**To:** Design, Electronics, Production
**Subject:** Kick-off, benchtop syringe pump

University and industrial research labs need a small syringe pump for slow, steady dosing. They run it on the bench for days, and their own workshops repair it and pay for the parts. We plan 800 a year.

What it must do:

- Infuse from and withdraw into two syringes at once. They range from a 250 µl glass syringe (barrel 8 mm, bore 2.3 mm, flange 12 mm) to a 10 ml plastic one (barrel 17 mm, bore 14.5 mm, flange 24 mm). Flanges are 2 mm thick.
- Give 78 N on the plungers in either direction, even if one syringe takes it all.
- Move the plungers at up to 0.8 mm/s, over at least 100 mm.
- Dose the 250 µl syringe in commanded increments of 1 nl or less.
- Deliver within 1% of the set volume over a 50 mm stroke.
- Let the user set the drive against a filled syringe by hand, within seconds and without power.
- Hold the plungers against line pressure if power fails.
- Stop by itself at an end point that the user sets, in each direction.

What it must fit:

- An outside adapter, 12 V and 18 W, with a 5.5 x 2.5 mm plug.
- RS-232 on two four-contact RJ11 sockets, so that pumps can be chained.
- Crowded benches and hoods: at most 280 mm wide, 135 mm deep and 200 mm high, without syringes and cords but opened for loading. At most 2.5 kg, as people carry it about.
- Spilt saline and buffer, which must not reach the electronics.
- A lab workshop's hand tools. The electronics must come out without disturbing the alignment of the drive.

Settings are made and read on the pump itself.

We have our own machining, sheet-metal and assembly shops, with outside suppliers for moulding, casting, extrusion, springs, rubber, printed films, circuit boards, heat treatment and coating.

# The design

**What 78 N means off-centre**

The 10 ml syringe sets the force and the 250 µl one sets the resolution. On a 14.5 mm bore (165 mm²), 78 N makes 4.7 bar. Emptying 10 ml takes 61 mm of stroke, so the 100 mm asked for leaves room for other syringes.

The hard case is one syringe taking all the force, because a plunger can't lie on the screw's axis. The lever between them decides the guides, the motor and the bearings.

**Where the motor goes**

The span between the blocks is 152 mm, the thrust-bearing wall 9.5 mm, the syringe block 39.5 mm and the clamp outside it, opened, 25 mm: 226 mm in all. A motor in line adds 38 mm of body and 24 mm of shaft, which makes 288 mm against 280. Behind the mechanism it gives 82.5 + 42.3 mm, plus 25 mm of sloping panel: 150 mm against 135.

So the motor hangs under the deck and a toothed belt comes up through an opening inside the left block. The case is 229 x 114 mm with its deck at 85 mm. The control panel leans back 24 degrees in front, and the syringes lie on top, where they are easy to load.

**Screw, ratio and the nanolitre**

A 1/4-20 Acme screw has a lead of 1.27 mm. With a 0.9 degree motor, a 20:40 belt drive and eighth steps, one increment is 1.27/(400 x 2 x 8) = 0.20 µm, or 0.8 nl in the 2.3 mm bore. Driven directly it would be 1.6 nl, which fails. Top speed needs only 38 rpm at the screw.

The lead angle is 4.1 degrees. Even with a friction of 0.08 the friction angle is 4.7 degrees, so the screw holds without a brake; below 0.07 it could run back. A ball screw would leave the holding to the motor's detent.

**Letting go of the screw by hand**

With a full nut the user would have to jog: 100 mm at 0.8 mm/s takes 125 s, and needs power. I use a half nut on a sprung button instead. Pressing it 2 mm frees a thread that overlaps the screw by 0.6 mm, and the pusher then slides freely.

Under 110 N the flanks part with 110 x tan 14.5° x 0.827 = 23.5 N, against a 40 N spring. The spring seats the nut on two bronze guides, not on the screw, which therefore idles without drag.

A screw midway between the syringes would shorten the lever from 43 to 29 mm. But the nut would then sit deep in the pusher. Under the front rod its axis is 6.3 mm behind the front face, and one short piece is both button and nut.

**Keeping the pusher from cocking**

The rear plunger lies 34.9 mm behind and 25.6 mm above the screw: 78 N x 43.3 mm = 3.4 N·m. I let the front rod take it all, through a sleeve 32.5 mm long, 31.9 mm between its chamfers. Each end then carries 106 N. At a friction of 0.15 the drag is 2 x 0.15 x 106 = 32 N, so the nut must push about 110 N. A bush no longer than the pusher is thick would need 144 N.

The rods are 6.35 mm stainless steel 303. The moment bends the front one to about 67 MPa at mid-stroke, and to some 110 MPa near the ends of travel.

**Does the motor manage it?**

At 110 N and a friction of 0.15 the screw takes 110 N x 0.64 mm = 0.070 N·m, so the motor needs 0.035 N·m and belt and bearing losses. A NEMA 17 of 0.16 N·m at 0.6 A, run at 0.32 A, gives 0.16/√2 x 0.32/0.6 = 0.060 N·m. I count on 0.054 when turning. I estimate a stall at 140 N on the nut with the worst grease.

The low current is deliberate, since it makes the motor stall before the nut can lift: at a friction of 0.08 it stalls at 215 N, and the nut lifts at 40/(0.214 - 0.08) = 300 N. Two angular contact bearings, back to back, take the thrust both ways. They are good for 1100 N static, against 240 N at most in a stall.

**Holding syringes both ways**

Two V grooves of 120 degrees, 25.4 mm apart, centre any barrel from 8 to 17 mm, and two 24 mm flanges still pass each other. Sprung arms press the barrels down with 5 to 7 N.

For withdrawing, the flanges must be held too. Two thumbscrews push an outer plate away from the syringe block, and tie rods draw an inner plate against the flanges. Fingers can put about 430 N on each screw. That gives some 440 MPa through the outer plate's tie-rod holes, with local peaks estimated at 750 MPa, so both plates are hard 301 sheet. A slotted bracket on the pusher grips the plunger heads.

**End points**

A dowel in the pusher, adjustable over 11 mm, meets a pin that opens the infuse switch. For earlier stops, ten push-on extensions turned from 6 mm acetal lengthen it by 10 to 100 mm. They come loose in the box, and aren't in the model yet. For withdrawing, the pusher meets a collar on the rear rod. That rod floats 1.7 mm on a spring and opens a second switch. Both switches are pushed 1.5 mm of their 2.1 mm, and solid metal takes the rest.

**Making 800 a year**

Shell and base are 1.2 mm steel, laser cut, bent and powder coated. A new hole pattern then needs no tool, and bends keep clear of holes. Blocks and pusher are milled from aluminium 6061. Castings would still need every bore machined, and the pusher's rod and screw bores should come from one set-up. In steel, the syringe block's 89 cm³ would add 0.46 kg and break the mass limit.

Bushes and half nut are turned phosphor bronze. Tie rods, dowel and retainer stems are 420, hardened and ground. Foam, labels and flat films are die cut. I buy the screw, rolled, with its lead within 0.1%, along with motor, belt, pulleys, bearings, switches and display.

**Wiring that can't be mixed up**

The control board sits behind the panel with its serial sockets at the end wall. No cable moves. Each lead has its own connector size or number of ways. A foam dam keeps spills from the belt opening. The smaller openings under the syringe block, for the retainer stems and the infuse switch, have no seal, so a tray lies below them: a foam rim 8 mm high on the base, 41 x 54 mm inside, round a 10 mm drain. It holds 17 ml, so a full 10 ml syringe stays in it even with the drain blocked. The switch's wires dip 8 mm ahead of their clip, and drip into it.

**Assembly and repair**

Blocks, rods, screw and pusher are built as one unit, then fixed to the deck by six M4 screws from below. Keypad, motor and belt follow, then the control board, and the base last. For repair, five M3 screws release the base. The board then comes off three screws and three snap posts, and the drive stays where it is. Grease and oil need renewing about every 100 running hours.

**Check against the brief**

- Two syringes, 250 µl to 10 ml: met. The grooves take barrels of 8 to 17 mm, and lie 25.4 mm apart for flanges of 24 mm.
- 78 N infusing: met by calculation, 110 N needed at the nut against 140 N.
- 78 N withdrawing: to be tested. The plunger bracket holds only by the friction of two M3 thumbscrews.
- Speed 0.8 mm/s: to be tested at full load.
- Travel: met, 111 mm between the limits as set.
- Increment: met, 0.8 nl commanded. Single microsteps under load are to be tested.
- 1% over 50 mm: to be tested. Lead error of 0.05 mm, rod wind-up of up to about 0.3 mm near the end of travel and lost motion of about 0.2 mm would add up to about 1.1% at full load. So before the count starts the controller has to prime 0.4 mm in the same direction, into waste (its software isn't in the model yet): by itself after a reversal, and at the press of a key after a setting by hand, which it can't sense. That takes up the lost motion and leaves 0.05 + 0.3 = 0.35 mm, or 0.7%. The syringe's bore comes on top: the other 0.3% allows 0.02 mm on 14.5 mm, so each syringe has to be calibrated by weighing.
- Setting by hand: met. The button goes in 2 mm against 45 N at most, without power. If the thread lands on its crests, the pusher needs a nudge.
- Holding without power: to be tested with fresh grease, as the margin is small. If the pusher creeps back, the motor needs a brake.
- Set end points: met for withdrawing, as the collar slides over the whole travel. For infusing the dowel alone covers only the last 11 mm of travel. With its extensions, in steps of 10 mm, it would cover 100 + 11 = 111 mm, but these have to be drawn first.
- 12 V, 18 W: met. The motor takes about 2 W and the electronics 2.5 W.
- Serial chain: met for sockets and wiring. Replies are to be tested, as all pumps share one line for them. An idle RS-232 driver holds that line, so each must switch off unless its pump answers.
- Settings on the pump: met, with six keys and a 2 x 16 display.
- Size: met, 250 x 119 x 177 mm against 280 x 135 x 200, with the arms raised and the clamp's thumbscrews backed out.
- Mass: met, 2.15 kg against 2.5.
- Running for days: to be tested. Grease and oil last just over four days, and the half nut's wear has to be worked out.
- Spills: not met yet. Nothing seals the deck under the syringe block, but the tray there takes 17 ml against the 10 ml of a full syringe, and drains out of the case. Drops fall up to 75 mm into it, and may splash over its rim. Rockers, jack, lamp and serial sockets have no seals either, and need boots or gaskets.
- Electronics out with hand tools: met for boards, display, keypad and switches. The infuse switch sits under the syringe block, which would have to come off for it. So the deck opens below the switch, which comes out from underneath after two M2 screws.

**Weak spots still open**

The pump runs open loop and senses neither stall nor pressure. On a blocked line the volume count runs on, until an encoder on the screw is added. The glass syringe reaches its 35 bar at only 14.5 N, so its line needs a relief valve. It could burst, and that I don't accept: the pump must come with this valve, set to open below 35 bar and made to sit on the syringe's tip, ahead of anything that can block. The collar must be set before withdrawing, or the pump can pull a plunger out; the controller must ask for it before each start. A reversal loses about 30 µl in the 10 ml syringe, which the priming must take up. The screw is open to dirt, and needs a cover or wipers.

**What comes next**

Choose the relief valve. Its fit on the syringe's tip, its opening pressure and whether it stays tight at single nanolitres have to be worked out and tried. The model that follows doesn't have it, and the release has to wait for it.

design.py (build123d, millimetres) builds the pieces and their assembly, and ends with product, the parts list, where each made piece names the folder of its shop programs. Part 1 of 3:

FILE: design.py
"""Benchtop syringe pump for two syringes, infusing and withdrawing.

A stepper motor turns a greased lead screw through a 2:1 toothed belt; a sprung half nut drives the pusher along two oiled rods.
"""
import math
from collections import namedtuple

from build123d import *


# ---------------------------------------------------------------- case
CASE_W, CASE_D = 229, 114
SKIRT_Z, STRIP_Z, DECK_Z = 6.5, 28.5, 85        # lower edge, foot of the slope, deck
SLOPE = 24                                      # the panel leans back from upright
SHEET, BEND_R = 1.2, 1.2
FLOOR_Z = 8                                     # underside of the base, on its feet
WALL_INSET, WALL_GAP, CASE_HOLE = 2, 0.5, 4      # gap and holes take up what bends and spot welds stray
WALL_X = CASE_W / 2 - WALL_INSET
FOOT_D, FOOT_X, FOOT_Y = 16, 94, 44
CASE_SCREW_Z, CASE_SCREW_OFF = 54, 7.5          # height of the end screws; distance from the shell's outer face
BRACKET_W, BRACKET_FOOT, BRACKET_LEG = 12, 9.5, 11.5
M3_CLEAR, M4_CLEAR, M5_CLEAR, CLINCH_M3_HOLE = 3.4, 4.5, 5.5, 4.2
REAR_Z, POWER_X, JACK_X, DIRECTION_X = 32.5, 42.5, 16.5, -9.5
ROCKER_HOLE, JACK_HOLE = (19.2, 13), 8.2        # for snap-in rockers 21 x 15, and a panel jack 5.5 x 2.5
SERIAL_S, SERIAL_N = (13, 45.5), (12.5, 38.5)   # window for the RJ11 sockets: up the slope, and behind it
EARTH_HEAD, EARTH_AT = (5.5, 0.9), (-69.5, -2)  # the stud's head lies on the deck
CLIP_XS = (-38, 55)                             # cable clips under the deck
FILM, OVERLAY_T = 0.5, 0.3                      # the overlay is a film of 0.25 with its adhesive
LABELS = {"Rating label": (-75, 28, 65.5, 29, 0.5), "Warning label": (-68.5, 59, 52.5, 26, 3),
          "Direction label": (DIRECTION_X, 49, 23, 13, 1.5), "Caution label": (81.5, 25, 39.5, 22.5, 0.5)}   # x, z, width, height, corners

# ---------------------------------------------------------------- panel: x, s up the slope, n behind its face
PANEL_S = 31
WINDOW_W, WINDOW_H = 195, 29
KEYPAD_W, KEYPAD_H = 202, 35
DISPLAY_X, DISPLAY_W, DISPLAY_H, FILTER_LAP = -50, 66, 17, 2
KEY, KEY_PITCH, KEY_X0, KEYS = 11.5, 14.7, 11, 6
KEY_XS = [KEY_X0 + k * KEY_PITCH for k in range(KEYS)]
KEY_R, EMBOSS, EMBOSS_DRAFT = 1.5, 1, 30        # the keys are pillows embossed in the overlay; each lies on its switch, and takes under 4 N
KEY_OPENING, KEY_SWITCH = 11.6, (5.2, 1.5)      # in the spacer; the tact switch in it, across and high
REGISTER_D, EAR_W = 3, 9                        # films and key board are laid up on two pins
REGISTERS = [(x, -21.5) for x in (-50, 68)]
STUD_L, STUD_FLANGE = 8, (4.5, 0.8)             # ISO 13918 PT M3; its flange may be 0.7 to 1.4 high, and bears nothing
STUD_RING = (5.5, 8, 1.8)                       # bore, outside, height: it stands on the shell round that flange, and stops the key board
GASKET_T, GASKET_GAP = 1.5, STUD_RING[2] - OVERLAY_T - FILM      # foam round the window, squeezed by a third
LAMP_X, LAMP_S, LAMP_HOLE = 84, 53.5, 4.6
BOARD_T, BOARD_H, BOARD_HOLE = 1.6, 52, 3.6     # the holes take up what the welded studs stray
STUD_XS, STUD_OFF = (-86, -9.5, 42.5, 94), 22   # two rows
STUDS = [(x, side * STUD_OFF) for x in STUD_XS for side in (-1, 1)]
# The control board snaps on to three posts at the top, and is screwed at the bottom, where a driver reaches with only the base off
SNAP_POSTS, SCREW_POSTS, SNAP_HOLE = STUDS[0:6:2], STUDS[1:6:2], 4
STANDOFF_L, VFD_SPACER_L = 18, 8
KEY_BOARD_N = SHEET + STUD_RING[2]
CONTROL_N = KEY_BOARD_N + BOARD_T + STANDOFF_L
CONTROL_X = (-110.5, 50)
VFD_SIZE, VFD_PITCH, VFD_HOLE = (80, 36), (75, 31), 2.7          # standard 2 x 16 character module
VFD_HOLES = [(DISPLAY_X + i * VFD_PITCH[0] / 2, j * VFD_PITCH[1] / 2) for i in (-1, 1) for j in (-1, 1)]
VFD_HEADER = (DISPLAY_X - 15.5, -VFD_PITCH[1] / 2)
VFD_WAYS, PIN_PITCH, PIN, PIN_BASE, PIN_L = 14, 2.54, 0.64, 2.5, 4
RJ11_W, RJ11_L, RJ11_H, RJ11_YS = 12.4, 13.4, 13, (9.5, -6.3)
PEG_X, PEG_PITCH, PEG_HOLE = 6.2, 12, 2.3       # the sockets' locating pegs
PEGS = [(CONTROL_X[0] + PEG_X, y + side * PEG_PITCH / 2) for y in RJ11_YS for side in (-1, 1)]
# Each lead has a housing of its own, so that no plug fits another's socket
Connector = namedtuple("Connector", "series ways pitch amps length width height at")   # at: on the control board (x; y down the slope)
SOCKETS = {"Power": Connector("VH", 2, 3.96, 10, 7.9, 8.5, 9.4, (28, 20)), "Motor": Connector("XH", 4, 2.5, 3, 12.4, 5.8, 7, (5, 20)),
           "Direction": Connector("PH", 3, 2, 2, 7.9, 4.5, 6, (-22, 20)), "Limit": Connector("PH", 4, 2, 2, 9.9, 4.5, 6, (-22, -20)),
           "Lamp": Connector("PH", 2, 2, 2, 5.9, 4.5, 6, (8, -20)), "Keypad": Connector("PH", 7, 2, 2, 15.9, 4.5, 6, (28, -20))}
POWER_HOLE, POWER_PINS = 1.7, [(SOCKETS["Power"].at[0] + side * SOCKETS["Power"].pitch / 2, SOCKETS["Power"].at[1]) for side in (-1, 1)]
KEY_SOCKET = (66, 16)                           # behind the key board (x; y up the slope)
PLUG_PROUD = 2.8

# ---------------------------------------------------------------- mechanism: y from its middle line, z from the deck
MID_Y = 11
BLOCK_W, BLOCK_H = 82.5, 32.5
ROD_D, ROD_BORE, ROD_Y, ROD_Z, SCREW_Z = 6.35, 6.4, 22.2, 20.5, 9.8
LEAD_IN, EDGE, PRESS = 0.3, 0.3, 0.04           # chamfers of bores and of edges; interference of the pusher's bushes
LEFT_X, COVER_L, COVER_R = -81.5, 29, 6.4       # inner face of the left block
COVER_WALL, COVER_END, COVER_GAP, COVER_CORNER = 3, 1.5, 0.1, 4.5
COVER_SCREW_X, COVER_SCREW_ZS = -17.5, (4, 9)
BEARING_BLOCK_W, BEARING_BLOCK_H = BLOCK_W - 2 * (COVER_WALL + COVER_GAP), BLOCK_H - COVER_WALL - COVER_GAP
BEARING_WALL, LEG_Y, LEG_L, LEDGE_X = 9.5, 12, 23, -13.5         # the rear leg carries the withdraw switch
# The screw's thrust, 110 N at the rated load and 240 N at most in a stall, goes into a matched pair of angular contact bearings, back to back,
# each good for 1100 N. Their preload is ground into the rings: the pulley nut, tightened to 0.8 N m, clamps pulley, spacer, both inner rings
# and collar face to face against the screw's shoulder, and none of its force passes the balls. The outer rings are bonded in
BEARING_ID, BEARING_OD, BEARING_W, BEARING_RING = 4, 12, 4, 6.4
BEARING_STACK, BOND_GAP, BEARING_LIP = 2 * BEARING_W, 0.02, 9    # block and motor plate shut the outer rings in, with holes of this size
LEFT_SCREWS = [(-BEARING_WALL / 2, side * 33) for side in (-1, 1)]
PLATE = 2.5
PLATE_SCREWS = [(-32, 17), (-10, 19), (4, SCREW_Z)]
DRIVE_OPENING = (-105.9, -90.5, -35, 32)        # in the deck, under the cover: x and y limits
DAM = 3                                         # width and height of the foam wall that keeps spills from it
RIGHT_X, HOLDER_L, HOLDER_R = 70.5, 39.5, 5     # inner face of the syringe block
VEE_Y, VEE_W, VEE_ANGLE = 12.7, 24, 120         # the grooves carry the barrel flanges clear over the sleeve
VEE_DEPTH = VEE_W / 2 / math.tan(math.radians(VEE_ANGLE / 2))
VEE_Z = BLOCK_H - VEE_DEPTH
POST_X, POST_YS = HOLDER_L / 2, (0, 28)
RIGHT_SCREWS = [(x, side * 34.5) for x in (6, HOLDER_L - 6) for side in (-1, 1)]
TIE_D, TIE_BORE, TIE_Y, TIE_Z, TIE_EDGE = 8, 8.1, 8, 16.5, 0.2
SWITCH_POCKET, POCKET_R = (3, 16.5, 12.5, 27.5), 1.8             # under the syringe block: x and y limits
FRONT_ROD_IN, REAR_ROD_IN, ROD_SET_X = (8, 21), (5, 10), 16      # depths in the left and right blocks
ROD_SPRING_L, ROD_FLOAT, ROD_TIP = 7, 1.7, 1.5  # the rear rod floats, and trips the withdraw switch
ROD_CLIP, ROD_CLIP_X = (5, 11, 0.7), ROD_FLOAT + 0.4             # an E-clip keeps the collar off the block, so that the rod can float
SWITCH_L, SWITCH_T, SWITCH_H, SWITCH_PITCH = 12.8, 5.8, 6.5, 6.5 # subminiature snap switch with a long stroke
SWITCH_OFF, SWITCH_PROUD, SWITCH_HOLE, SWITCH_TAG = 2.5, 2.2, 5, 3
SWITCH_TRAVEL, SWITCH_STROKE = 1.5, 2.1         # it opens after 0.6 to 1, is pushed 1.5, and would bottom at 2.1
WITHDRAW_TIP = -(REAR_ROD_IN[0] + ROD_SPRING_L + ROD_TIP + ROD_FLOAT - SWITCH_TRAVEL)
DOWEL_D, DOWEL_Z, DOWEL_L, DOWEL_HEAD, DOWEL_OUT = 3, 5.7, 27, (4, 5), 1.2     # even pushed home, its head meets the trip pin first
TAIL_ROOM = (5.5, 6)                            # in the bearing block, for the dowel's tail and its clip
TRIP_OUT, TRIP_COLLAR, TRIP_TAIL = 10, (4.5, 1), 1.2             # the collar meets the block, and spares the switch
INFUSE_TIP = SWITCH_POCKET[0] + TRIP_TAIL
INFUSE_SLOT = (14, 18)                          # that switch's wires pass the deck here; it opens under the whole pocket, so that the switch comes out from below
# The tray on the base's floor, under the openings below the syringe block: x and y limits inside; width and height of its rim; drain
TRAY, TRAY_RIM, TRAY_DRAIN = (64, 105, -4, 50), (4, 8), 10

PUSHER_X, PUSHER_T, PUSHER_W = -5, 16, 57
PUSHER_Z, PUSHER_R = (1.5, 37.5), 1             # its face reaches past the axis of the largest barrel; its upper edges are blended
PUSHER_FACE = PUSHER_X + PUSHER_T / 2
BUSH_SEAT, SLEEVE_D, SLEEVE_OUT = 9, 10.2, 16.5
END_BUSH, END_PRESS = (4, 8, 8), 0.03           # bore, outside, length; the screw's end shuts it in
NUT_BORE, NUT_DEPTH, NUT_TAIL, NUT_TRAVEL, NUT_RELIEF = 10, 42, 13.5, 2, 7.2
NUT_WRAP, NUT_RELIEF_R = 120, 1.5               # the thread spans this angle; corners of the window behind it
# A guide on each side of the half nut reaches into a recess in it, and keeps it in and from turning. The spring seats the nut on these noses,
# not on the screw, which idles free; the guides back the screw only against what the flanks part under thrust, 23 N at the rated load
GUIDE_BORE, GUIDE_SEAT, GUIDE_NOSE, GUIDE_GAP = 6.45, 2.9, (8.2, 1.9), 0.1   # the recesses leave the nut five whole teeth
GUIDE_X = PUSHER_T / 2 - GUIDE_SEAT - GUIDE_NOSE[1]              # from the pusher's middle to each nose
BUTTON_D, BUTTON_T = 11, 3.5
FLANGE_T = 2                                    # barrel flanges and plunger heads
THUMB_Z, GRIP_Z, GRIP_TRAVEL = 30.3, (22, 36), 4                 # plunger bracket: thumbscrews, lower and upper edge, opening
LEG_SEAT, LEG_STOCK, LEG_STEP = PUSHER_W / 2 + 0.05, 0.3, 1.5    # its legs are bent narrow, and milled to fit
LEG_OUT, LEG_END = LEG_SEAT - LEG_STOCK + PLATE, -(PUSHER_T / 2 + FLANGE_T + GRIP_TRAVEL + 4.5)
NOTCH_Z, ROD_CLEAR_R = 25.2, 5.6                # V notches and rod clearance of both brackets
CLAMP_NOTCH_Z = 22.6                            # the outer plate's notches clear the barrels
CLAMP_GAP, CLAMP_SCREW_Y, CLAMP_SCREW_Z, CLAMP_SCREW_L = 8, 30, 24, 12
CLAMP_NUT_HOLE, CLAMP_NUT_FLANGE = 6.6, (10, 2)
TIE_L = FLANGE_T + HOLDER_L + CLAMP_GAP
ARM_W, ARM_H, ARM_L = 7, 6.4, 17
POST_D, POST_L, KNOB_D, KNOB_L, KNOB_R = 7, 15, 10, 12, 2
STEM_D, STEM_BORE, STEM_TOP, STEM_TAIL = 5, 5.1, 14.5, 2.2       # guided over the whole height of the block
RETAINER_LIFT, STEM_FOOT_D, STEM_DROP = 26, 6, 19                # at full lift the thicker foot meets the block, its clip so far below
ARM_TOP = BLOCK_H + RETAINER_LIFT
STEM_L = ARM_TOP + STEM_DROP                    # from the arm to the clip
STEM_CLIP, DOWEL_CLIP, DOWEL_TAIL = (4, 9, 0.7), (1.9, 4.5, 0.5), 1.6          # E-clips DIN 6799: groove, outside, thickness
COLLAR_X, COLLAR_D, COLLAR_W, COLLAR_SCREW = -77, 16, 7, (5.2, 2)                # parked; it is set to the syringe before withdrawing

# Lead screw 1/4-20: 800 steps of the 0.9 degree motor make one turn, and a microstep of an eighth moves the pusher 0.2 um.
# It is stock rolled Acme (ASME B1.5), with crests 0.46 wide; its journals lie under the root. The nut's flanks overlap it by 0.6, with 0.03 of play.
# Let go on the crests, the button stays 0.6 in, and clicks out as the pusher is nudged.
# The motor stalls before the nut can lift, whatever the grease: with a friction of 0.08, 0.10 and 0.15 it stalls at 215, 190 and 140 N on the nut,
# and the flanks overcome the 40 N spring at 300
Thread = namedtuple("Thread", "root crest flat")                 # diameters; width of the groove's root
LEAD, THREAD_ANGLE = 1.27, 29
SCREW_THREAD, NUT_THREAD = Thread(4.8, ROD_D, 0.41), Thread(6.6, 5.1, 0.42)
GREASE, OIL = "PTFE grease NLGI 2", "light machine oil"          # friction 0.15 at most
THRUST_D, THRUST_OUT = 10.3, 2
SPACER_D, RING_LEAD = 6.2, 0.15                 # spacer and collar touch the inner rings only; small lead-ins leave them their faces
SCREW_END, UNDERCUT = -108.4, (3.1, 1.2)
SHOULDER_X, THREAD_END, JOURNAL_END = LEFT_X + THRUST_OUT, RIGHT_X - 1, RIGHT_X + END_BUSH[2] - 0.5
SCREW_FLAT, MOTOR_FLAT = 1.6, 2                 # from the axis, under the pulleys' set screws

# Belt drive, GT2
BELT_PITCH, BELT_TEETH, BELT_W, BELT_BACK, PITCH_LINE, TOOTH_H, TOOTH_R = 2, 86, 4, 0.65, 0.25, 0.75, 0.55
SCREW_TEETH, MOTOR_TEETH, BELT_ANGLE = 40, 20, 45
PULLEY_L, TEETH_W, FLANGE_W, PULLEY_SCREW_L = 9, 5, 0.8, 3       # stock pulleys for the 4 mm belt: no hub, a set screw between the teeth
PLATE_X = LEFT_X - BEARING_WALL                 # face of the outer bearing
PULLEY_X = PLATE_X - PLATE - 2
JOURNAL_START = PULLEY_X - PULLEY_L + UNDERCUT[1]
MOTOR_SPACER = 6                                # sets the motor back, so that its standard shaft clears the end wall
MOTOR_X = PLATE_X + MOTOR_SPACER
MOTOR_SIZE, MOTOR_L, MOTOR_PITCH, MOTOR_PILOT, MOTOR_SHAFT, MOTOR_ADJUST = 42.3, 38, 31, 22, (5, 24), 1.5   # NEMA 17
SCREW_R, MOTOR_R = (teeth * BELT_PITCH / 2 / math.pi for teeth in (SCREW_TEETH, MOTOR_TEETH))
BELT_FREE = (BELT_TEETH - (SCREW_TEETH + MOTOR_TEETH) / 2) * BELT_PITCH
CENTRES = (BELT_FREE + math.sqrt(BELT_FREE ** 2 - 8 * (SCREW_R - MOTOR_R) ** 2)) / 4
MOTOR_Y = -ROD_Y + CENTRES * math.cos(math.radians(BELT_ANGLE))
MOTOR_Z = SCREW_Z - CENTRES * math.sin(math.radians(BELT_ANGLE))
MOTOR_HOLES = [(MOTOR_Y + i * MOTOR_PITCH / 2, MOTOR_Z + j * MOTOR_PITCH / 2) for i in (-1, 1) for j in (-1, 1)]

# Syringes: barrel outside, bore and length; flange; tip; plunger stem, head and length
Syringe = namedtuple("Syringe", "d bore length flange tip stem head stroke")
SMALL, LARGE = Syringe(8, 2.3, 87, 12, 15, 2.2, 9, 97.5), Syringe(17, 14.5, 91, 24, 12, 13.5, 19, 101.5)
AXIS_ZS = [VEE_Z + s.d / 2 / math.sin(math.radians(VEE_ANGLE / 2)) for s in (SMALL, LARGE)]
ARM_ZS = [z + s.d / 2 for z, s in zip(AXIS_ZS, (SMALL, LARGE))]

# Springs: outside, wire, active coils, free and fitted length
Spring = namedtuple("Spring", "outer wire coils free fitted")
NUT_SPRING = Spring(9, 1.1, 13, 39.5, NUT_DEPTH - (PUSHER_W / 2 - ROD_Y) - NUT_TAIL)   # 40 to 45 N
ROD_SPRING = Spring(5.8, 0.7, 4, 10.2, ROD_SPRING_L)
FRONT_SPRING, REAR_SPRING = (Spring(8, 0.6, 21, 76, STEM_L - z) for z in ARM_ZS)   # 5 to 9 N

PITCHES = {2: 0.4, 2.5: 0.45, 3: 0.5, 4: 0.7, 5: 0.8}
DRILL_POINT = 140
WAYS = {"+X": (1, 0, 0), "-X": (-1, 0, 0), "+Y": (0, 1, 0), "-Y": (0, -1, 0), "+Z": (0, 0, 1), "-Z": (0, 0, -1)}
ON_BASE = (Align.CENTER, Align.CENTER, Align.MIN)
ON_TOP = (Align.CENTER, Align.CENTER, Align.MAX)
SIN, COS = math.sin(math.radians(SLOPE)), math.cos(math.radians(SLOPE))
UP_SLOPE, INWARD = Vector(0, SIN, COS), Vector(0, COS, -SIN)


# ================================================================ places
def deck(x, y, z):
    return Vector(x, MID_Y + y, DECK_Z + z)


def panel(x, s, n):
    return Vector(x, -CASE_D / 2, STRIP_Z) + UP_SLOPE * s + INWARD * n


def facing(point, way, x_dir=None):
    """The place at point whose z points that way."""
    way = Vector(WAYS.get(way, way) if isinstance(way, str) else way)
    return Plane(point, x_dir=x_dir or ((0, 1, 0) if abs(way.X) > 0.9 else (1, 0, 0)), z_dir=way).location


def on_control(x, y, h=0):
    """A point h above the parts side of the control board."""
    return panel(x, PANEL_S - y, CONTROL_N + BOARD_T + h)


def case_outline(inset, bottom):
    """The case seen from its end (y, z), inset from the shell's outer face: front, foot of the slope, deck, rear."""
    y, top, knee = CASE_D / 2 - inset, DECK_Z - inset, STRIP_Z - inset * math.tan(math.radians(SLOPE / 2))
    return [(-y, bottom), (-y, knee), (-y + (top - knee) * SIN / COS, top), (y, top), (y, bottom)]


FRONT_SCREW_S = (CASE_SCREW_Z - STRIP_Z + CASE_SCREW_OFF * SIN) / COS
END_SCREWS = [(panel(0, FRONT_SCREW_S, CASE_SCREW_OFF).Y, CASE_SCREW_Z), (CASE_D / 2 - CASE_SCREW_OFF, CASE_SCREW_Z)]
FLOOR_SCREW_Y = CASE_SCREW_OFF - CASE_D / 2

# ================================================================ holes of the milled pieces
# kind: drill (pointed), flat (flat bottom), ream, bore, tap or lead (a chamfer only); face: the way its mouth looks; through: it breaks out
Bore = namedtuple("Bore", "name kind d depth face at through lead", defaults=(False, LEAD_IN))
BEARING_BLOCK_BORES = [
    Bore("front rod", "ream", ROD_BORE, FRONT_ROD_IN[0], "+X", [(0, -ROD_Y, ROD_Z)]),
    Bore("rear rod and its spring", "ream", ROD_BORE, REAR_ROD_IN[0] + ROD_SPRING_L, "+X", [(0, ROD_Y, ROD_Z)]),
    Bore("rod tip", "drill", 2.8, -LEDGE_X, "+X", [(0, ROD_Y, ROD_Z)], True, 0),
    Bore("dowel's tail", "drill", *TAIL_ROOM, "+X", [(0, ROD_Y, DOWEL_Z)]),
    Bore("thrust collar", "drill", BEARING_LIP, BEARING_WALL, "+X", [(0, -ROD_Y, SCREW_Z)], True),
    Bore("bearing seat", "bore", BEARING_OD + BOND_GAP, BEARING_STACK, "-X", [(-BEARING_WALL, -ROD_Y, SCREW_Z)]),
    Bore("motor plate screws", "tap", 3, 6.5, "-X", [(-BEARING_WALL, y, z) for y, z in PLATE_SCREWS]),
    Bore("rod set screw", "tap", 3, BEARING_BLOCK_H - ROD_Z - 1.5, "+Z", [(-FRONT_ROD_IN[0] / 2, -ROD_Y, BEARING_BLOCK_H)], True),
    Bore("switch screws", "tap", 2, 5.5, "+Z", [(WITHDRAW_TIP - SWITCH_PROUD - SWITCH_HOLE, ROD_Y + SWITCH_OFF + side * SWITCH_PITCH / 2,
                                                ROD_Z - SWITCH_T / 2) for side in (-1, 1)], False, 0),
    Bore("deck screws", "tap", 4, 8, "-Z", [(x, y, 0) for x, y in LEFT_SCREWS]),
    Bore("cover screws", "tap", 2, 6, "+Y", [(COVER_SCREW_X, BEARING_BLOCK_W / 2, z) for z in COVER_SCREW_ZS]),
]
COVER_BORES = [
    Bore("screw heads", "flat", 4.1, 2, "+Y", [(COVER_SCREW_X, BLOCK_W / 2, z) for z in COVER_SCREW_ZS], False, 0),
    Bore("screw shanks", "drill", 2.3, COVER_WALL, "+Y", [(COVER_SCREW_X, BLOCK_W / 2, z) for z in COVER_SCREW_ZS], True, 0),
]
HOLDER_BORES = [
    Bore("sleeve recess", "flat", 11, 9, "-X", [(0, -ROD_Y, ROD_Z)]),
    Bore("front rod", "ream", ROD_BORE, FRONT_ROD_IN[1] - 9, "-X", [(9, -ROD_Y, ROD_Z)]),
    Bore("rear rod", "ream", ROD_BORE, REAR_ROD_IN[1], "-X", [(0, ROD_Y, ROD_Z)]),
    Bore("end bush", "ream", END_BUSH[1], END_BUSH[2], "-X", [(0, -ROD_Y, SCREW_Z)]),
    Bore("tie rods", "ream", TIE_BORE, HOLDER_L, "-X", [(0, side * TIE_Y, TIE_Z) for side in (-1, 1)], True),
    Bore("trip pin", "ream", DOWEL_D + 0.1, SWITCH_POCKET[0], "-X", [(0, ROD_Y, DOWEL_Z)], True),
    Bore("retainer stems", "ream", STEM_BORE, BLOCK_H, "-Z", [(POST_X, y, 0) for y in POST_YS], True),
    Bore("deck screws", "tap", 4, 8, "-Z", [(x, y, 0) for x, y in RIGHT_SCREWS]),
    Bore("way to the set screw", "flat", M3_CLEAR, 11, "-Z", [(ROD_SET_X, -ROD_Y, 0)]),
    Bore("rod set screw", "tap", 3, ROD_Z - 12.5, "-Z", [(ROD_SET_X, -ROD_Y, 11)], True, 0),
    Bore("switch screws", "tap", 2, 5.5, "-Z", [(INFUSE_TIP + SWITCH_PROUD + SWITCH_HOLE, ROD_Y - SWITCH_OFF + side * SWITCH_PITCH / 2,
                                                DOWEL_Z + SWITCH_T / 2) for side in (-1, 1)], False, 0),
]
PUSHER_BORES = [
    Bore("bushes", "ream", BUSH_SEAT, PUSHER_T, "+X", [(PUSHER_T / 2, side * ROD_Y, ROD_Z) for side in (-1, 1)], True),
    Bore("screw guides", "ream", BUSH_SEAT, PUSHER_T, "+X", [(PUSHER_T / 2, -ROD_Y, SCREW_Z)], True),
    Bore("screw guide", "lead", BUSH_SEAT, 1, "-X", [(-PUSHER_T / 2, -ROD_Y, SCREW_Z)], True),
    Bore("limit dowel", "ream", DOWEL_D + 0.1, PUSHER_T, "+X", [(PUSHER_T / 2, ROD_Y, DOWEL_Z)], True),
    Bore("half nut", "ream", NUT_BORE, NUT_DEPTH, "-Y", [(0, -PUSHER_W / 2, SCREW_Z)]),
    Bore("bracket screw", "tap", 3, 7, "-Y", [(0, -PUSHER_W / 2, THUMB_Z)]),
    Bore("bracket screw", "tap", 3, 7, "+Y", [(0, PUSHER_W / 2, THUMB_Z)]),
    Bore("dowel screw", "tap", 3, PUSHER_W / 2 - ROD_Y + 1.7, "+Y", [(0, PUSHER_W / 2, DOWEL_Z)]),
]
ARM_BORES = [Bore("stem", "drill", 4.1, ARM_H, "+Z", [(0, 0, ARM_H)], True)]


def revolved(points):
    """A solid of revolution about z through (radius, z)."""
    with BuildPart() as part:
        with BuildSketch(Plane.XZ):
            Polygon(*points, align=None)
        revolve(axis=Axis.Z)
    return part.part


def core_depth(bore):
    """How deep a tapped hole is drilled."""
    return bore.depth + 2 * PITCHES[bore.d]


def bore_room(bore):
    """The room of one hole, its mouth at z = 0."""
    r, lead, cone = bore.d / 2, bore.lead, math.tan(math.radians(DRILL_POINT / 2))
    points = [(0, 0), *([(r + lead, 0), (r, -lead)] if lead else [(r, 0)]), (r, -bore.depth)]
    if bore.kind == "tap" and not bore.through:
        core = r - PITCHES[bore.d] / 2
        points += [(core, -bore.depth), (core, -core_depth(bore)), (0, -core_depth(bore) - core / cone)]
    else:
        points += [(0, -bore.depth - (r / cone if bore.kind == "drill" and not bore.through else 0))]
    return revolved(points)


def cut_bores(bores):
    for bore in bores:
        room = bore_room(bore)
        with Locations([facing(p, bore.face) for p in bore.at]):
            add(room, mode=Mode.SUBTRACT)


def span(x0, x1, y0, y1):
    """Middle, length and width of a rectangle between these limits."""
    return ((x0 + x1) / 2, (y0 + y1) / 2), x1 - x0, y1 - y0


def folded(outer, inner, thickness, radius):
    """The section of a bent sheet between two runs of points, with its bends."""
    with BuildSketch() as section:
        with BuildLine():
            FilletPolyline(*outer, radius=radius + thickness)
            FilletPolyline(*inner, radius=radius)
            Line(outer[0], inner[0])
            Line(outer[-1], inner[-1])
        make_face()
    return section.sketch


# ================================================================ case
def make_shell():
    """Front strip, slope, deck and rear wall in one bent sheet."""
    section = folded(case_outline(0, SKIRT_Z), case_outline(SHEET, SKIRT_Z), SHEET, BEND_R)
    with BuildPart() as shell:
        extrude(Plane.YZ * section, amount=CASE_W / 2, both=True)
        fillet(shell.edges().group_by(Axis.Z)[0].filter_by(Axis.Y), 1)
        with BuildSketch(Plane(panel(0, 0, 0), x_dir=(1, 0, 0), z_dir=-INWARD)):
            with Locations((0, PANEL_S)):
                RectangleRounded(WINDOW_W, WINDOW_H, 2)
            with Locations((LAMP_X, LAMP_S)):
                Circle(LAMP_HOLE / 2)
        extrude(amount=-SHEET, mode=Mode.SUBTRACT)
        with BuildSketch(Plane(deck(0, 0, 0))):             # openings under the blocks
            at, length, width = span(*DRIVE_OPENING)
            with Locations(at):
                RectangleRounded(length, width, 1)
            with Locations((LEFT_X, 0)), Locations(LEFT_SCREWS):
                Circle(M4_CLEAR / 2)
            with Locations((RIGHT_X, 0)):
                with Locations(RIGHT_SCREWS):
                    Circle(M4_CLEAR / 2)
                with Locations([(POST_X, y) for y in POST_YS]):
                    Circle(5)
                at, length, width = span(*SWITCH_POCKET)    # the infuse switch comes out here
                with Locations(at):
                    RectangleRounded(length, width, POCKET_R)
            with Locations((EARTH_AT[0], EARTH_AT[1] - MID_Y)):
                Circle(1.5)
        extrude(amount=-SHEET, mode=Mode.SUBTRACT)
        with BuildSketch(Plane.XZ.offset(-CASE_D / 2)):
            with Locations((POWER_X, REAR_Z)):
                Rectangle(*ROCKER_HOLE, rotation=90)
            with Locations((DIRECTION_X, REAR_Z)):
                Rectangle(*ROCKER_HOLE)
            with Locations((JACK_X, REAR_Z)):
                Circle(JACK_HOLE / 2)
        extrude(amount=SHEET, mode=Mode.SUBTRACT)
    return shell.part


def make_base():
    """Floor and both end walls; it lies inside the shell."""
    top, x, floor = DECK_Z - SHEET - WALL_GAP, WALL_X - SHEET, FLOOR_Z + SHEET
    section = folded([(-WALL_X, top), (-WALL_X, FLOOR_Z), (WALL_X, FLOOR_Z), (WALL_X, top)],
                     [(-x, top), (-x, floor), (x, floor), (x, top)], SHEET, BEND_R)
    with BuildPart() as base:
        extrude(Plane.XZ * section, amount=CASE_D / 2, both=True)
        with BuildSketch(Plane.YZ) as wall:
            Polygon(*case_outline(SHEET + WALL_GAP, 0), align=None)
            fillet(wall.vertices().group_by(Axis.Y)[-1], 2)
            with Locations(END_SCREWS):
                Circle(CASE_HOLE / 2, mode=Mode.SUBTRACT)
        extrude(amount=CASE_W, both=True, mode=Mode.INTERSECT)
        with BuildSketch(Plane(panel(-WALL_X, 0, 0), x_dir=INWARD, z_dir=(1, 0, 0))):
            at, depth, length = span(*SERIAL_N, *SERIAL_S)
            with Locations(at):
                RectangleRounded(depth, length, 1)
        extrude(amount=SHEET, mode=Mode.SUBTRACT)
        with Locations((*span(*TRAY)[0], floor)):
            Hole(TRAY_DRAIN / 2, SHEET)
        with Locations((0, FLOOR_SCREW_Y, floor)):
            Hole(CASE_HOLE / 2, SHEET)
    return base.part


def make_case_bracket():
    """Spot-welded angle for a case screw: the foot lies on z = 0, the leg's outer face on x = 0"""
    section = folded([(BRACKET_FOOT, 0), (0, 0), (0, BRACKET_LEG)], [(BRACKET_FOOT, SHEET), (SHEET, SHEET), (SHEET, BRACKET_LEG)], SHEET, BEND_R)
    with BuildPart() as bracket:
        extrude(Plane.XZ * section, amount=BRACKET_W / 2, both=True)
        with Locations(facing((0, 0, CASE_SCREW_OFF - SHEET), "-X")):
            Hole(CLINCH_M3_HOLE / 2, SHEET)
    return bracket.part


def make_label(width, height, corner):
    with BuildPart() as label:
        with BuildSketch():
            RectangleRounded(width, height, corner)
        extrude(amount=FILM / 2)
    return label.part


def make_spill_dam():
    """Self-adhesive closed-cell foam round the belt's opening; both its ends butt on the bearing block"""
    end, _, front, rear = DRIVE_OPENING
    leg, side = LEFT_X - LEG_L, DAM - front
    with BuildPart() as dam:
        with BuildSketch() as outline:
            Polygon((end - DAM, -side), (PLATE_X, -side), (PLATE_X, front), (end, front), (end, rear), (leg, rear), (leg, side), (end - DAM, side), align=None)
            fillet(outline.vertices(), 0.5)
        extrude(amount=DAM)
    return dam.part


def make_tray_rim():
    """Self-adhesive closed-cell foam on the base; it keeps what drips through the deck round the drain"""
    at, length, width = span(*TRAY)
    rim, high = TRAY_RIM
    with BuildPart() as tray:
        with BuildSketch():
            with Locations(at):
                RectangleRounded(length + 2 * rim, width + 2 * rim, rim + 1)
                RectangleRounded(length, width, 1, mode=Mode.SUBTRACT)
        extrude(amount=high)
    return tray.part


# ================================================================ keypad and boards
def keypad_film():
    """The outline of overlay and spacer; two ears carry the register holes"""
    with BuildSketch() as film:
        Rectangle(KEYPAD_W, KEYPAD_H)
        with Locations(REGISTERS):
            Rectangle(EAR_W, EAR_W)
        fillet(film.vertices(), 2)
        with Locations(REGISTERS):
            Circle(REGISTER_D / 2, mode=Mode.SUBTRACT)
    return film.sketch


def flat_overlay():
    film = keypad_film()
    with BuildPart() as overlay:
        with BuildSketch():
            add(film)
            with Locations((DISPLAY_X, 0)):
                RectangleRounded(DISPLAY_W, DISPLAY_H, 0.8, mode=Mode.SUBTRACT)
        extrude(amount=OVERLAY_T)
    return overlay.part


def pillow():
    with BuildPart() as key:
        with BuildSketch():
            RectangleRounded(KEY, KEY, KEY_R)
        extrude(amount=EMBOSS, taper=EMBOSS_DRAFT)
    return key.part


def make_overlay():
    """One polyester membrane with its six keys embossed."""
    blank, key = flat_overlay(), pillow()
    with BuildPart() as overlay:
        add(blank)
        for z, mode in ((OVERLAY_T, Mode.ADD), (0, Mode.SUBTRACT)):
            with Locations([(x, 0, z) for x in KEY_XS]):
                add(key, mode=mode)
    return overlay.part


def make_keypad_spacer():
    """Gives the switches their room and holds the filter in its place"""
    film = keypad_film()
    with BuildPart() as spacer:
        with BuildSketch():
            add(film)
            with Locations((DISPLAY_X, 0)):
                RectangleRounded(DISPLAY_W + 2 * FILTER_LAP + 0.4, DISPLAY_H + 2 * FILTER_LAP + 0.4, 1, mode=Mode.SUBTRACT)
            with Locations([(x, 0) for x in KEY_XS]):
                RectangleRounded(KEY_OPENING, KEY_OPENING, KEY_R, mode=Mode.SUBTRACT)
        extrude(amount=FILM)
    return spacer.part


def make_keypad_gasket():
    """Self-adhesive closed-cell foam between overlay and shell; it is drawn free"""
    with BuildPart() as gasket:
        with BuildSketch():
            RectangleRounded(KEYPAD_W, KEYPAD_H, 2)
            RectangleRounded(WINDOW_W, WINDOW_H, 2, mode=Mode.SUBTRACT)
        extrude(amount=GASKET_T)
    return gasket.part


def make_filter():
    with BuildPart() as pane:
        with BuildSketch():
            RectangleRounded(DISPLAY_W + 2 * FILTER_LAP, DISPLAY_H + 2 * FILTER_LAP, 1)
        extrude(amount=FILM)
    return pane.part


def make_key_board():
    """Backs the keypad; the switches are soldered on its top"""
    with BuildPart() as board:
        with BuildSketch():
            RectangleRounded(KEYPAD_W, BOARD_H, 2)
            with Locations((DISPLAY_X, 0)):
                RectangleRounded(DISPLAY_W, DISPLAY_H, 1, mode=Mode.SUBTRACT)
            with Locations((LAMP_X, LAMP_S - PANEL_S + 4)):
                SlotCenterToCenter(8, 7, rotation=90, mode=Mode.SUBTRACT)
            with Locations(STUDS):
                Circle(BOARD_HOLE / 2, mode=Mode.SUBTRACT)
            with Locations(REGISTERS):
                Circle(REGISTER_D / 2, mode=Mode.SUBTRACT)
        extrude(amount=BOARD_T)
    return board.part


def make_control_board():
    """Processor, motor driver, 5 V supply and serial port; the display hangs under it"""
    with BuildPart() as board:
        with BuildSketch():
            with Locations((sum(CONTROL_X) / 2, 0)):
                RectangleRounded(CONTROL_X[1] - CONTROL_X[0], BOARD_H, 2)
            with Locations(SCREW_POSTS):
                Circle(BOARD_HOLE / 2, mode=Mode.SUBTRACT)
            with Locations(SNAP_POSTS):
                Circle(SNAP_HOLE / 2, mode=Mode.SUBTRACT)
            with Locations(VFD_HOLES):
                Circle(VFD_HOLE / 2, mode=Mode.SUBTRACT)
            with Locations(PEGS):
                Circle(PEG_HOLE / 2, mode=Mode.SUBTRACT)
            with Locations(POWER_PINS):
                Circle(POWER_HOLE / 2, mode=Mode.SUBTRACT)
        extrude(amount=BOARD_T)
    return board.part


# ================================================================ blocks
def arch(width, height, radius):
    """A block's section on z = 0, its upper corners rounded."""
    with BuildSketch() as section:
        Rectangle(width, height, align=(Align.CENTER, Align.MIN))
        fillet(section.vertices().group_by(Axis.Y)[-1], radius)
    return section.sketch


def make_bearing_block():
    """Holds the rods and the thrust bearings; only its inner face shows in the cover."""
    section = arch(BEARING_BLOCK_W, BEARING_BLOCK_H, COVER_CORNER)
    with BuildPart() as block:
        extrude(Plane.YZ * section, amount=-LEG_L)
        with Locations((-BEARING_WALL, LEG_Y, 0)):          # room for the pulley
            Box(LEG_L, BLOCK_W, BLOCK_H, align=(Align.MAX, Align.MAX, Align.MIN), mode=Mode.SUBTRACT)
        with Locations((LEDGE_X, 0, ROD_Z - SWITCH_T / 2)):  # ledge for the switch
            Box(LEG_L, BLOCK_W, BLOCK_H, align=(Align.MAX, Align.MIN, Align.MIN), mode=Mode.SUBTRACT)
        cut_bores(BEARING_BLOCK_BORES)
    return block.part


def make_pulley_cover():
    """The outside of the left block: a hood over bearing block, pulley and switch."""
    outside, inside = arch(BLOCK_W, BLOCK_H, COVER_R), arch(BLOCK_W - 2 * COVER_WALL, BLOCK_H - COVER_WALL, COVER_CORNER)
    with BuildPart() as cover:
        extrude(Plane.YZ * outside, amount=-COVER_L)
        extrude(Plane.YZ * inside, amount=COVER_END - COVER_L, mode=Mode.SUBTRACT)
        cut_bores(COVER_BORES)
    return cover.part


def make_syringe_block():
    section = arch(BLOCK_W, BLOCK_H, HOLDER_R)
    with BuildPart() as block:
        extrude(Plane.YZ * section, amount=HOLDER_L)
        with BuildSketch(Plane.YZ):                         # V grooves
            with Locations((-VEE_Y, VEE_Z), (VEE_Y, VEE_Z)):
                Polygon((0, 0), (VEE_W / 2, VEE_DEPTH), (-VEE_W / 2, VEE_DEPTH), align=None)
        extrude(amount=HOLDER_L, mode=Mode.SUBTRACT)
        with BuildSketch():                                 # pocket for the infuse switch
            at, length, width = span(*SWITCH_POCKET)
            with Locations(at):
                RectangleRounded(length, width, POCKET_R)
        extrude(amount=DOWEL_Z + SWITCH_T / 2, mode=Mode.SUBTRACT)
        cut_bores(HOLDER_BORES)
    return block.part


def pusher_section():
    return Plane.YZ * Pos(0, PUSHER_Z[0]) * arch(PUSHER_W, PUSHER_Z[1] - PUSHER_Z[0], PUSHER_R)


def make_pusher():
    section = pusher_section()
    with BuildPart() as pusher:
        extrude(section, amount=PUSHER_T / 2, both=True)
        chamfer(pusher.edges().filter_by(Axis.X, reverse=True), EDGE)
        cut_bores(PUSHER_BORES)
    return pusher.part


def make_motor_plate():
    """Closes the bearing seat and carries the motor in slots, for tightening the belt"""
    half = MOTOR_SIZE / 2
    front, rear, top, bottom = MOTOR_Y - half, MOTOR_Y + half, MOTOR_Z + half + MOTOR_ADJUST, MOTOR_Z - half - MOTOR_ADJUST
    nose, shoulder, head = 1.5 - BEARING_BLOCK_W / 2, LEG_Y - 3, ROD_Z + 4
    with BuildPart() as plate:
        with BuildSketch() as outline:
            Polygon((nose, 7), (nose + 6, 1), (-ROD_Y, 1), (front, 1 - ROD_Y - front), (front, bottom), (rear, bottom), (rear, top),
                    (shoulder, top), (shoulder, head), (nose, head), align=None)
            fillet(outline.vertices(), 3)
            with Locations((-ROD_Y, SCREW_Z)):
                Circle(BEARING_LIP / 2, mode=Mode.SUBTRACT)
            with Locations(PLATE_SCREWS):
                Circle(M3_CLEAR / 2, mode=Mode.SUBTRACT)
            with Locations((MOTOR_Y, MOTOR_Z)):
                SlotCenterToCenter(2 * MOTOR_ADJUST, MOTOR_PILOT + 0.4, rotation=90, mode=Mode.SUBTRACT)
            with Locations(MOTOR_HOLES):
                SlotCenterToCenter(2 * MOTOR_ADJUST, M3_CLEAR, rotation=90, mode=Mode.SUBTRACT)
        extrude(amount=PLATE)
    return plate.part


def make_motor_spacer():
    """Sits on the motor's pilot, and slides with it"""
    with BuildPart() as spacer:
        with BuildSketch():
            RectangleRounded(MOTOR_SIZE, MOTOR_SIZE, 5)
            Circle(MOTOR_PILOT / 2 + 0.2, mode=Mode.SUBTRACT)
            with GridLocations(MOTOR_PITCH, MOTOR_PITCH, 2, 2):
                Circle(M4_CLEAR / 2, mode=Mode.SUBTRACT)
        extrude(amount=MOTOR_SPACER)
    return spacer.part


# ================================================================ brackets
def notches(vertex):
    """Both V notches of a bracket, opening upward from that height."""
    with BuildSketch() as sketch:
        with Locations((-VEE_Y, vertex), (VEE_Y, vertex)):
            Polygon((0, 0), (12, 12), (-12, 12), align=None)
        fillet(sketch.vertices().group_by(Axis.Y)[0], 1)
    return sketch.sketch


def bent_bracket():
    """The plunger bracket as it leaves the brake."""
    inner, outer, leg = LEG_OUT - PLATE, LEG_OUT, LEG_END
    section = folded([(leg, -outer), (PLATE, -outer), (PLATE, outer), (leg, outer)], [(leg, -inner), (0, -inner), (0, inner), (leg, inner)], PLATE, PLATE)
    vees = notches(NOTCH_Z)
    with BuildPart() as bracket:
        extrude(Plane.XY.offset(GRIP_Z[0]) * section, amount=GRIP_Z[1] - GRIP_Z[0], dir=(0, 0, 1))
        with BuildSketch(Plane.YZ):                         # an apron reaches down between the rods, and passes over the tie screws
            with Locations((-ROD_Y - ROD_CLEAR_R, ROD_Z), (ROD_Y + ROD_CLEAR_R, ROD_Z)):
                SlotCenterToCenter(2 * ROD_CLEAR_R, 2 * ROD_CLEAR_R)
        extrude(amount=BLOCK_W, both=True, mode=Mode.SUBTRACT)
        extrude(Plane.YZ * vees, amount=PLATE, dir=(1, 0, 0), mode=Mode.SUBTRACT)
        with BuildSketch(Plane.XZ):
            with Locations((-(PUSHER_T / 2 + FLANGE_T + GRIP_TRAVEL / 2 - 0.2), THUMB_Z)):
                SlotCenterToCenter(GRIP_TRAVEL, M3_CLEAR)
        extrude(amount=outer, both=True, mode=Mode.SUBTRACT)
    return bracket.part


def make_plunger_bracket():
    """A U round the pusher's face, with slotted legs; x = 0 is the face that bears on the plunger heads."""
    blank = bent_bracket()
    with BuildPart() as bracket:
        add(blank)
        with Locations((-LEG_STEP, 0, 0)):
            Box(PUSHER_W, 2 * LEG_SEAT, PUSHER_W, align=(Align.MAX, Align.CENTER, Align.MIN), mode=Mode.SUBTRACT)
    return bracket.part


def make_flange_plate():
    """Draws the barrel flanges against the syringe block; it straddles rods, sleeve and lead screw."""
    half, top = ROD_Y + ROD_CLEAR_R + 5, BLOCK_H - 0.5
    vees = notches(NOTCH_Z)
    with BuildPart() as plate:
        with BuildSketch() as outline:
            with Locations((0, top)):
                RectangleRounded(2 * half, top - 9, 2, align=(Align.CENTER, Align.MAX))
                RectangleRounded(2 * (ROD_Y - ROD_CLEAR_R), top - 1, 2, align=(Align.CENTER, Align.MAX))
            with Locations((-ROD_Y, 0), (ROD_Y, 0)):
                SlotCenterToCenter(2 * ROD_Z, 2 * ROD_CLEAR_R, rotation=90, mode=Mode.SUBTRACT)
            add(vees, mode=Mode.SUBTRACT)
            with Locations((-TIE_Y, TIE_Z), (TIE_Y, TIE_Z)):
                Circle(M5_CLEAR / 2, mode=Mode.SUBTRACT)
        extrude(amount=PLATE)
    return plate.part


def make_clamp_plate():
    """Outside the syringe block: its two thumbscrews push it away, and so pull the tie rods.

    Fingers give 430 N a screw, and 750 MPa in the plates: these are cut from hard sheet, and the rods are hardened.
    The rods' ends take 180 MPa of bending under 280 MPa of preload from their M5 screws, and so stay shut.
    """
    half, top, waist = CLAMP_SCREW_Y + 6.5, BLOCK_H - 0.5, TIE_Y + 7
    vees = notches(CLAMP_NOTCH_Z)
    with BuildPart() as plate:
        with BuildSketch() as outline:
            Polygon((-waist, 1), (waist, 1), (half, 15), (half, top), (-half, top), (-half, 15), align=None)
            fillet(outline.vertices(), 4)
            add(vees, mode=Mode.SUBTRACT)
            with Locations((-TIE_Y, TIE_Z), (TIE_Y, TIE_Z)):
                Circle(M5_CLEAR / 2, mode=Mode.SUBTRACT)
            with Locations((-CLAMP_SCREW_Y, CLAMP_SCREW_Z), (CLAMP_SCREW_Y, CLAMP_SCREW_Z)):
                Circle(CLAMP_NUT_HOLE / 2, mode=Mode.SUBTRACT)
        extrude(amount=PLATE)
    return plate.part


def make_retainer_arm():
    with BuildPart() as arm:
        with BuildSketch():
            Circle(ARM_W / 2)
            Rectangle(ARM_W, ARM_L, align=(Align.CENTER, Align.MAX))
        extrude(amount=ARM_H)
        cut_bores(ARM_BORES)
    return arm.part


# ================================================================ turned pieces, along z
def shaft(*steps, ends=(EDGE, EDGE)):
    """Lengths of (diameter, length) one after the other from z = 0, both ends chamfered."""
    with BuildPart() as part:
        z = 0
        for d, length in steps:
            with Locations((0, 0, z)):
                Cylinder(d / 2, length, align=ON_BASE)
            z += length
        for end, size in zip((0, -1), ends):
            if size:
                chamfer(part.edges().filter_by(GeomType.CIRCLE).group_by(Axis.Z)[end], size)
    return part.part


def bush(bore, *steps, lead=LEAD_IN):
    blank = shaft(*steps)
    with BuildPart() as part:
        add(blank)
        Cylinder(bore / 2, sum(length for _, length in steps), align=ON_BASE, mode=Mode.SUBTRACT)
        rims = part.edges().filter_by(GeomType.CIRCLE).filter_by(lambda e: abs(e.radius - bore / 2) < 1e-6)
        chamfer(rims, lead)
    return part.part


def half_groove(thread, height):
    """Half the width of a thread's groove at that height over its root."""
    return thread.flat / 2 + height * math.tan(math.radians(THREAD_ANGLE / 2))


def thread_groove(thread):
    """One right-hand turn of the thread's groove; it starts on +x at z = 0."""
    depth, way = abs(thread.crest - thread.root) / 2, math.copysign(1, thread.crest - thread.root)
    side = [(thread.root / 2 + way * h, half_groove(thread, h)) for h in (0, depth + 0.02)]
    section = Face(Wire.make_polygon([*((r, 0, -w) for r, w in side), *((r, 0, w) for r, w in side[::-1])]))
    return Solid.sweep(section, Wire([Edge.make_helix(LEAD, LEAD, thread.root / 2)]), is_frenet=True)


THREAD_PHASE = PUSHER_X - SCREW_END                 # a groove passes +x here
JOURNAL_D, END_JOURNAL_D = BEARING_ID, END_BUSH[0] - 0.04
SCREW_STEPS = [(4, JOURNAL_START - UNDERCUT[1] - SCREW_END), UNDERCUT, (JOURNAL_D, SHOULDER_X - JOURNAL_START),
               (ROD_D, THREAD_END - SHOULDER_X), (END_JOURNAL_D, JOURNAL_END - THREAD_END)]
FLAT_Z, FLAT_L = PULLEY_X - PULLEY_L / 2 - SCREW_END, 4


def make_lead_screw():
    """Bought rolled, its ends machined. From z = 0: M4 for the pulley nut, journal for pulley and bearings, thread, journal for the end bush."""
    blank, groove = shaft(*SCREW_STEPS), thread_groove(SCREW_THREAD)
    first, last = math.floor((SHOULDER_X - PUSHER_X) / LEAD - 0.4), math.ceil((THREAD_END - PUSHER_X) / LEAD + 0.4)
    with BuildPart() as screw:
        add(blank)
        with Locations((0, SCREW_FLAT, FLAT_Z)):
            Box(JOURNAL_D, 1, FLAT_L, align=(Align.CENTER, Align.MIN, Align.CENTER), mode=Mode.SUBTRACT)
        for start in (first, first + 1):                    # turns that touch are cut apart
            with Locations([(0, 0, THREAD_PHASE + k * LEAD) for k in range(start, last, 2)]):
                add(groove, mode=Mode.SUBTRACT, clean=False)
    return screw.part


NUT_NOSE = PUSHER_W / 2 - ROD_Y + NUT_TRAVEL        # from the screw's axis to the underside of the button
NUT_STEPS = [(NUT_BORE - 0.03, NUT_TAIL + NUT_NOSE), (BUTTON_D, BUTTON_T)]
NUT_RECESS = (GUIDE_NOSE[0] / 2, GUIDE_NOSE[0] + NUT_TRAVEL + 2 * GUIDE_GAP, GUIDE_NOSE[0] + GUIDE_GAP, GUIDE_X - GUIDE_GAP)   # rear end, length, width, floor
NUT_WINDOW = (-NUT_TRAVEL - NUT_RELIEF / 2, NUT_THREAD.crest / 2 * math.cos(math.radians(NUT_WRAP / 2)), -NUT_RELIEF / 2, NUT_RELIEF / 2)


def nut_recess():
    """Room for a guide's nose over the button's travel; its rear end is the nut's seat."""
    rear, length, width, _ = NUT_RECESS
    with BuildSketch() as recess:
        with Locations((rear - length / 2, 0)):
            SlotOverall(length, width)
    return recess.sketch

def make_half_nut():
    """The release button. The lead screw lies along z; only the far side of the cross hole is threaded."""
    blank, groove, recess = shaft(*NUT_STEPS, ends=(0.5, 0.5)), thread_groove(NUT_THREAD), nut_recess()
    with BuildPart() as nut:
        with Locations(facing((NUT_TAIL, 0, 0), "-X")):
            add(blank)
        Hole(NUT_THREAD.crest / 2, NUT_BORE)
        for start in (-5, -4):
            with Locations([(0, 0, (k + 0.5) * LEAD) for k in range(start, 4, 2)]):
                add(groove, mode=Mode.SUBTRACT, clean=False)
        with BuildSketch():                                 # the screw turns free here when the button is in
            at, length, width = span(*NUT_WINDOW)
            with Locations(at):
                RectangleRounded(length, width, NUT_RELIEF_R)
        extrude(amount=NUT_BORE, both=True, mode=Mode.SUBTRACT)
        for side in (-1, 1):
            extrude(Plane.XY.offset(side * NUT_RECESS[3]) * recess, amount=NUT_BORE, dir=(0, 0, side), mode=Mode.SUBTRACT)
    return nut.part


REAR_ROD_STEPS = [(2.5, ROD_TIP + ROD_FLOAT), (4, ROD_SPRING_L - ROD_FLOAT), (ROD_D, REAR_ROD_IN[0] + ROD_CLIP_X),
                  (ROD_CLIP[0], ROD_CLIP[2] + 0.05), (ROD_D, RIGHT_X - LEFT_X + REAR_ROD_IN[1] - ROD_CLIP_X - ROD_CLIP[2] - 0.05)]


def make_front_rod():
    return shaft((ROD_D, RIGHT_X - LEFT_X + sum(FRONT_ROD_IN)), ends=(0.5, 0.5))


def make_rear_rod():
    """From z = 0: the tip for the switch, the spring's guide (which is also its stop), the rod with its groove for the E-clip."""
    return shaft(*REAR_ROD_STEPS, ends=(EDGE, 0.5))


SLEEVE_STEPS, REAR_BUSH_STEPS = [(BUSH_SEAT + PRESS, PUSHER_T), (SLEEVE_D, SLEEVE_OUT)], [(BUSH_SEAT + PRESS, PUSHER_T)]
END_BUSH_STEPS, SPACER_STEPS, RING_BORE = [(END_BUSH[1] + END_PRESS, END_BUSH[2])], [(SPACER_D, PLATE_X - PULLEY_X)], BEARING_ID + 0.05
THRUST_STEPS = [(SPACER_D, BEARING_WALL - BEARING_STACK + 0.3), (THRUST_D, THRUST_OUT - 0.3)]
GUIDE_STEPS = [GUIDE_NOSE, (BUSH_SEAT + PRESS, GUIDE_SEAT)]


def make_sleeve():
    """The long front bush; it keeps the pusher from cocking."""
    return bush(ROD_BORE, *SLEEVE_STEPS)


def make_rear_bush():
    return bush(ROD_BORE, *REAR_BUSH_STEPS)


def make_screw_guide():
    """From z = 0: the nose that stops the half nut, then the seat, which is pressed in flush."""
    return bush(GUIDE_BORE, *GUIDE_STEPS)


def make_end_bush():
    return bush(END_BUSH[0], *END_BUSH_STEPS)


def make_thrust_collar():
    """Between the screw's shoulder and the inner ring; its flange shields the bearings."""
    return bush(RING_BORE, *THRUST_STEPS, lead=RING_LEAD)


def make_pulley_spacer():
    return bush(RING_BORE, *SPACER_STEPS, lead=RING_LEAD)


TIE_BORES = [Bore("screw", "tap", 5, 9, face, [(0, 0, z)], False, TIE_EDGE) for face, z in (("-Z", 0), ("+Z", TIE_L))]
CLAMP_NUT_STEPS = [(CLAMP_NUT_HOLE - 0.15, PLATE - 0.1), CLAMP_NUT_FLANGE]
CLAMP_NUT_L = sum(length for _, length in CLAMP_NUT_STEPS)
CLAMP_NUT_BORES = [Bore("thumbscrew", "tap", 4, CLAMP_NUT_L, "-Z", [(0, 0, 0)], True)]
KNOB_BORES = [Bore("stem", "tap", 4, STEM_TOP - ARM_H + 1.5, "-Z", [(0, 0, 0)])]


def clip_end(d, tail, clip):
    """The steps of a shaft's end with the groove for an E-clip."""
    groove, _, thick = clip
    return [(d, tail - thick - 0.05), (groove, thick + 0.05)]


DOWEL_STEPS = [*clip_end(DOWEL_D, DOWEL_TAIL, DOWEL_CLIP), (DOWEL_D, DOWEL_L), DOWEL_HEAD]
TRIP_STEPS = [*clip_end(DOWEL_D, TRIP_TAIL, DOWEL_CLIP), (DOWEL_D, SWITCH_POCKET[0] + SWITCH_TRAVEL), TRIP_COLLAR,
              (DOWEL_D, TRIP_OUT - SWITCH_TRAVEL - TRIP_COLLAR[1])]
STEM_CONE = (STEM_FOOT_D - STEM_D) / 2              # leads the spring over the foot, and seats in the bore's lead-in
STEM_FOOT_L = STEM_DROP + STEM_BORE / 2 + LEAD_IN - STEM_FOOT_D / 2
STEM_STEPS = [*clip_end(STEM_FOOT_D, STEM_TAIL, STEM_CLIP), (STEM_FOOT_D, STEM_FOOT_L), (STEM_D, STEM_L - STEM_FOOT_L), (4, STEM_TOP)]


def make_tie_rod():
    blank = shaft((TIE_D, TIE_L), ends=(TIE_EDGE, TIE_EDGE))
    with BuildPart() as rod:
        add(blank)
        cut_bores(TIE_BORES)
    return rod.part


def make_clamp_nut():
    """Its flange bears the thumbscrew's thrust; retaining compound keeps it from turning."""
    blank = shaft(*CLAMP_NUT_STEPS, ends=(0.2, EDGE))
    with BuildPart() as nut:
        add(blank)
        cut_bores(CLAMP_NUT_BORES)
    return nut.part


def make_limit_dowel():
    """Slides in the pusher to set where infusing ends."""
    return shaft(*DOWEL_STEPS, ends=(0.2, 0.5))


def make_trip_pin():
    """From z = 0: the end on the switch, groove, shank, stop collar, the end that the dowel meets."""
    return shaft(*TRIP_STEPS, ends=(0.2, 0.5))


def make_retainer_stem():
    """From z = 0: tail, groove for the E-clip, foot, stem, M4 for arm and knob"""
    blank = shaft(*STEM_STEPS, ends=(EDGE, 0.5))
    with BuildPart() as stem:
        add(blank)
        with Locations((0, 0, STEM_TAIL + STEM_FOOT_L)):
            Cone(STEM_FOOT_D / 2, STEM_D / 2, STEM_CONE, align=ON_BASE)
    return stem.part


def make_retainer_knob():
    """Its grip is knurled on the lathe; the knurl is not drawn"""
    blank = shaft((POST_D, POST_L), (KNOB_D, KNOB_L), ends=(EDGE, 0))
    with BuildPart() as knob:
        add(blank)
        fillet(knob.edges().filter_by(GeomType.CIRCLE).group_by(Axis.Z)[-1], KNOB_R)
        cut_bores(KNOB_BORES)
    return knob.part


def make_spring(spring):
    with BuildPart() as coil:
        Cylinder(spring.outer / 2, spring.fitted, align=ON_BASE)
        Cylinder(spring.outer / 2 - spring.wire, spring.fitted, align=ON_BASE, mode=Mode.SUBTRACT)
    return coil.part


# ================================================================ bought: fasteners
HEADS = {("ISO4762", 2): (3.8, 2, 1.5), ("ISO7380", 3): (5.7, 1.65, 2), ("ISO7380", 4): (7.6, 2.2, 2.5), ("ISO7380", 5): (9.5, 2.75, 3),
         ("ISO7045", 2): (4, 1.6, 0), ("ISO7045", 2.5): (5, 2.1, 0), ("ISO7045", 3): (5.6, 2.4, 0)}   # across, high, key


def make_screw(standard, d, length):
    across, high, key = HEADS[standard, d]
    r, tip = across / 2, 0.12 * d
    crown = {"ISO4762": [(r, 0.9 * high), (0.92 * r, high)], "ISO7380": [(r, 0.15 * high), (0.91 * r, 0.4 * high), (0.7 * r, 0.76 * high), (0.44 * r, high)],
             "ISO7045": [(r, 0.45 * high), (0.86 * r, 0.78 * high), (0.58 * r, high)]}[standard]
    blank = revolved([(0, -length), (d / 2 - tip, -length), (d / 2, tip - length), (d / 2, 0), (r, 0), *crown, (0, high)])
    with BuildPart() as screw:
        add(blank)
        with BuildSketch(Plane.XY.offset(high)):
            if key:
                RegularPolygon(key / 2, 6, major_radius=False)
            else:
                Rectangle(r, 0.2 * d)
                Rectangle(0.2 * d, r)
        extrude(amount=-0.55 * high, mode=Mode.SUBTRACT)
    return screw.part


def make_set_screw(d=3, length=4):
    with BuildPart() as screw:
        Cylinder(d / 2, length, align=ON_TOP)
        chamfer(screw.edges().group_by(Axis.Z)[0], 0.12 * d)
        with BuildSketch():
            RegularPolygon(d / 4, 6, major_radius=False)
        extrude(amount=-d / 2, mode=Mode.SUBTRACT)
    return screw.part


def make_hexagon(across, high, bore):
    """Nuts and standoffs."""
    with BuildPart() as nut:
        with BuildSketch():
            RegularPolygon(across / 2, 6, major_radius=False)
            Circle(bore / 2, mode=Mode.SUBTRACT)
        extrude(amount=high)
    return nut.part
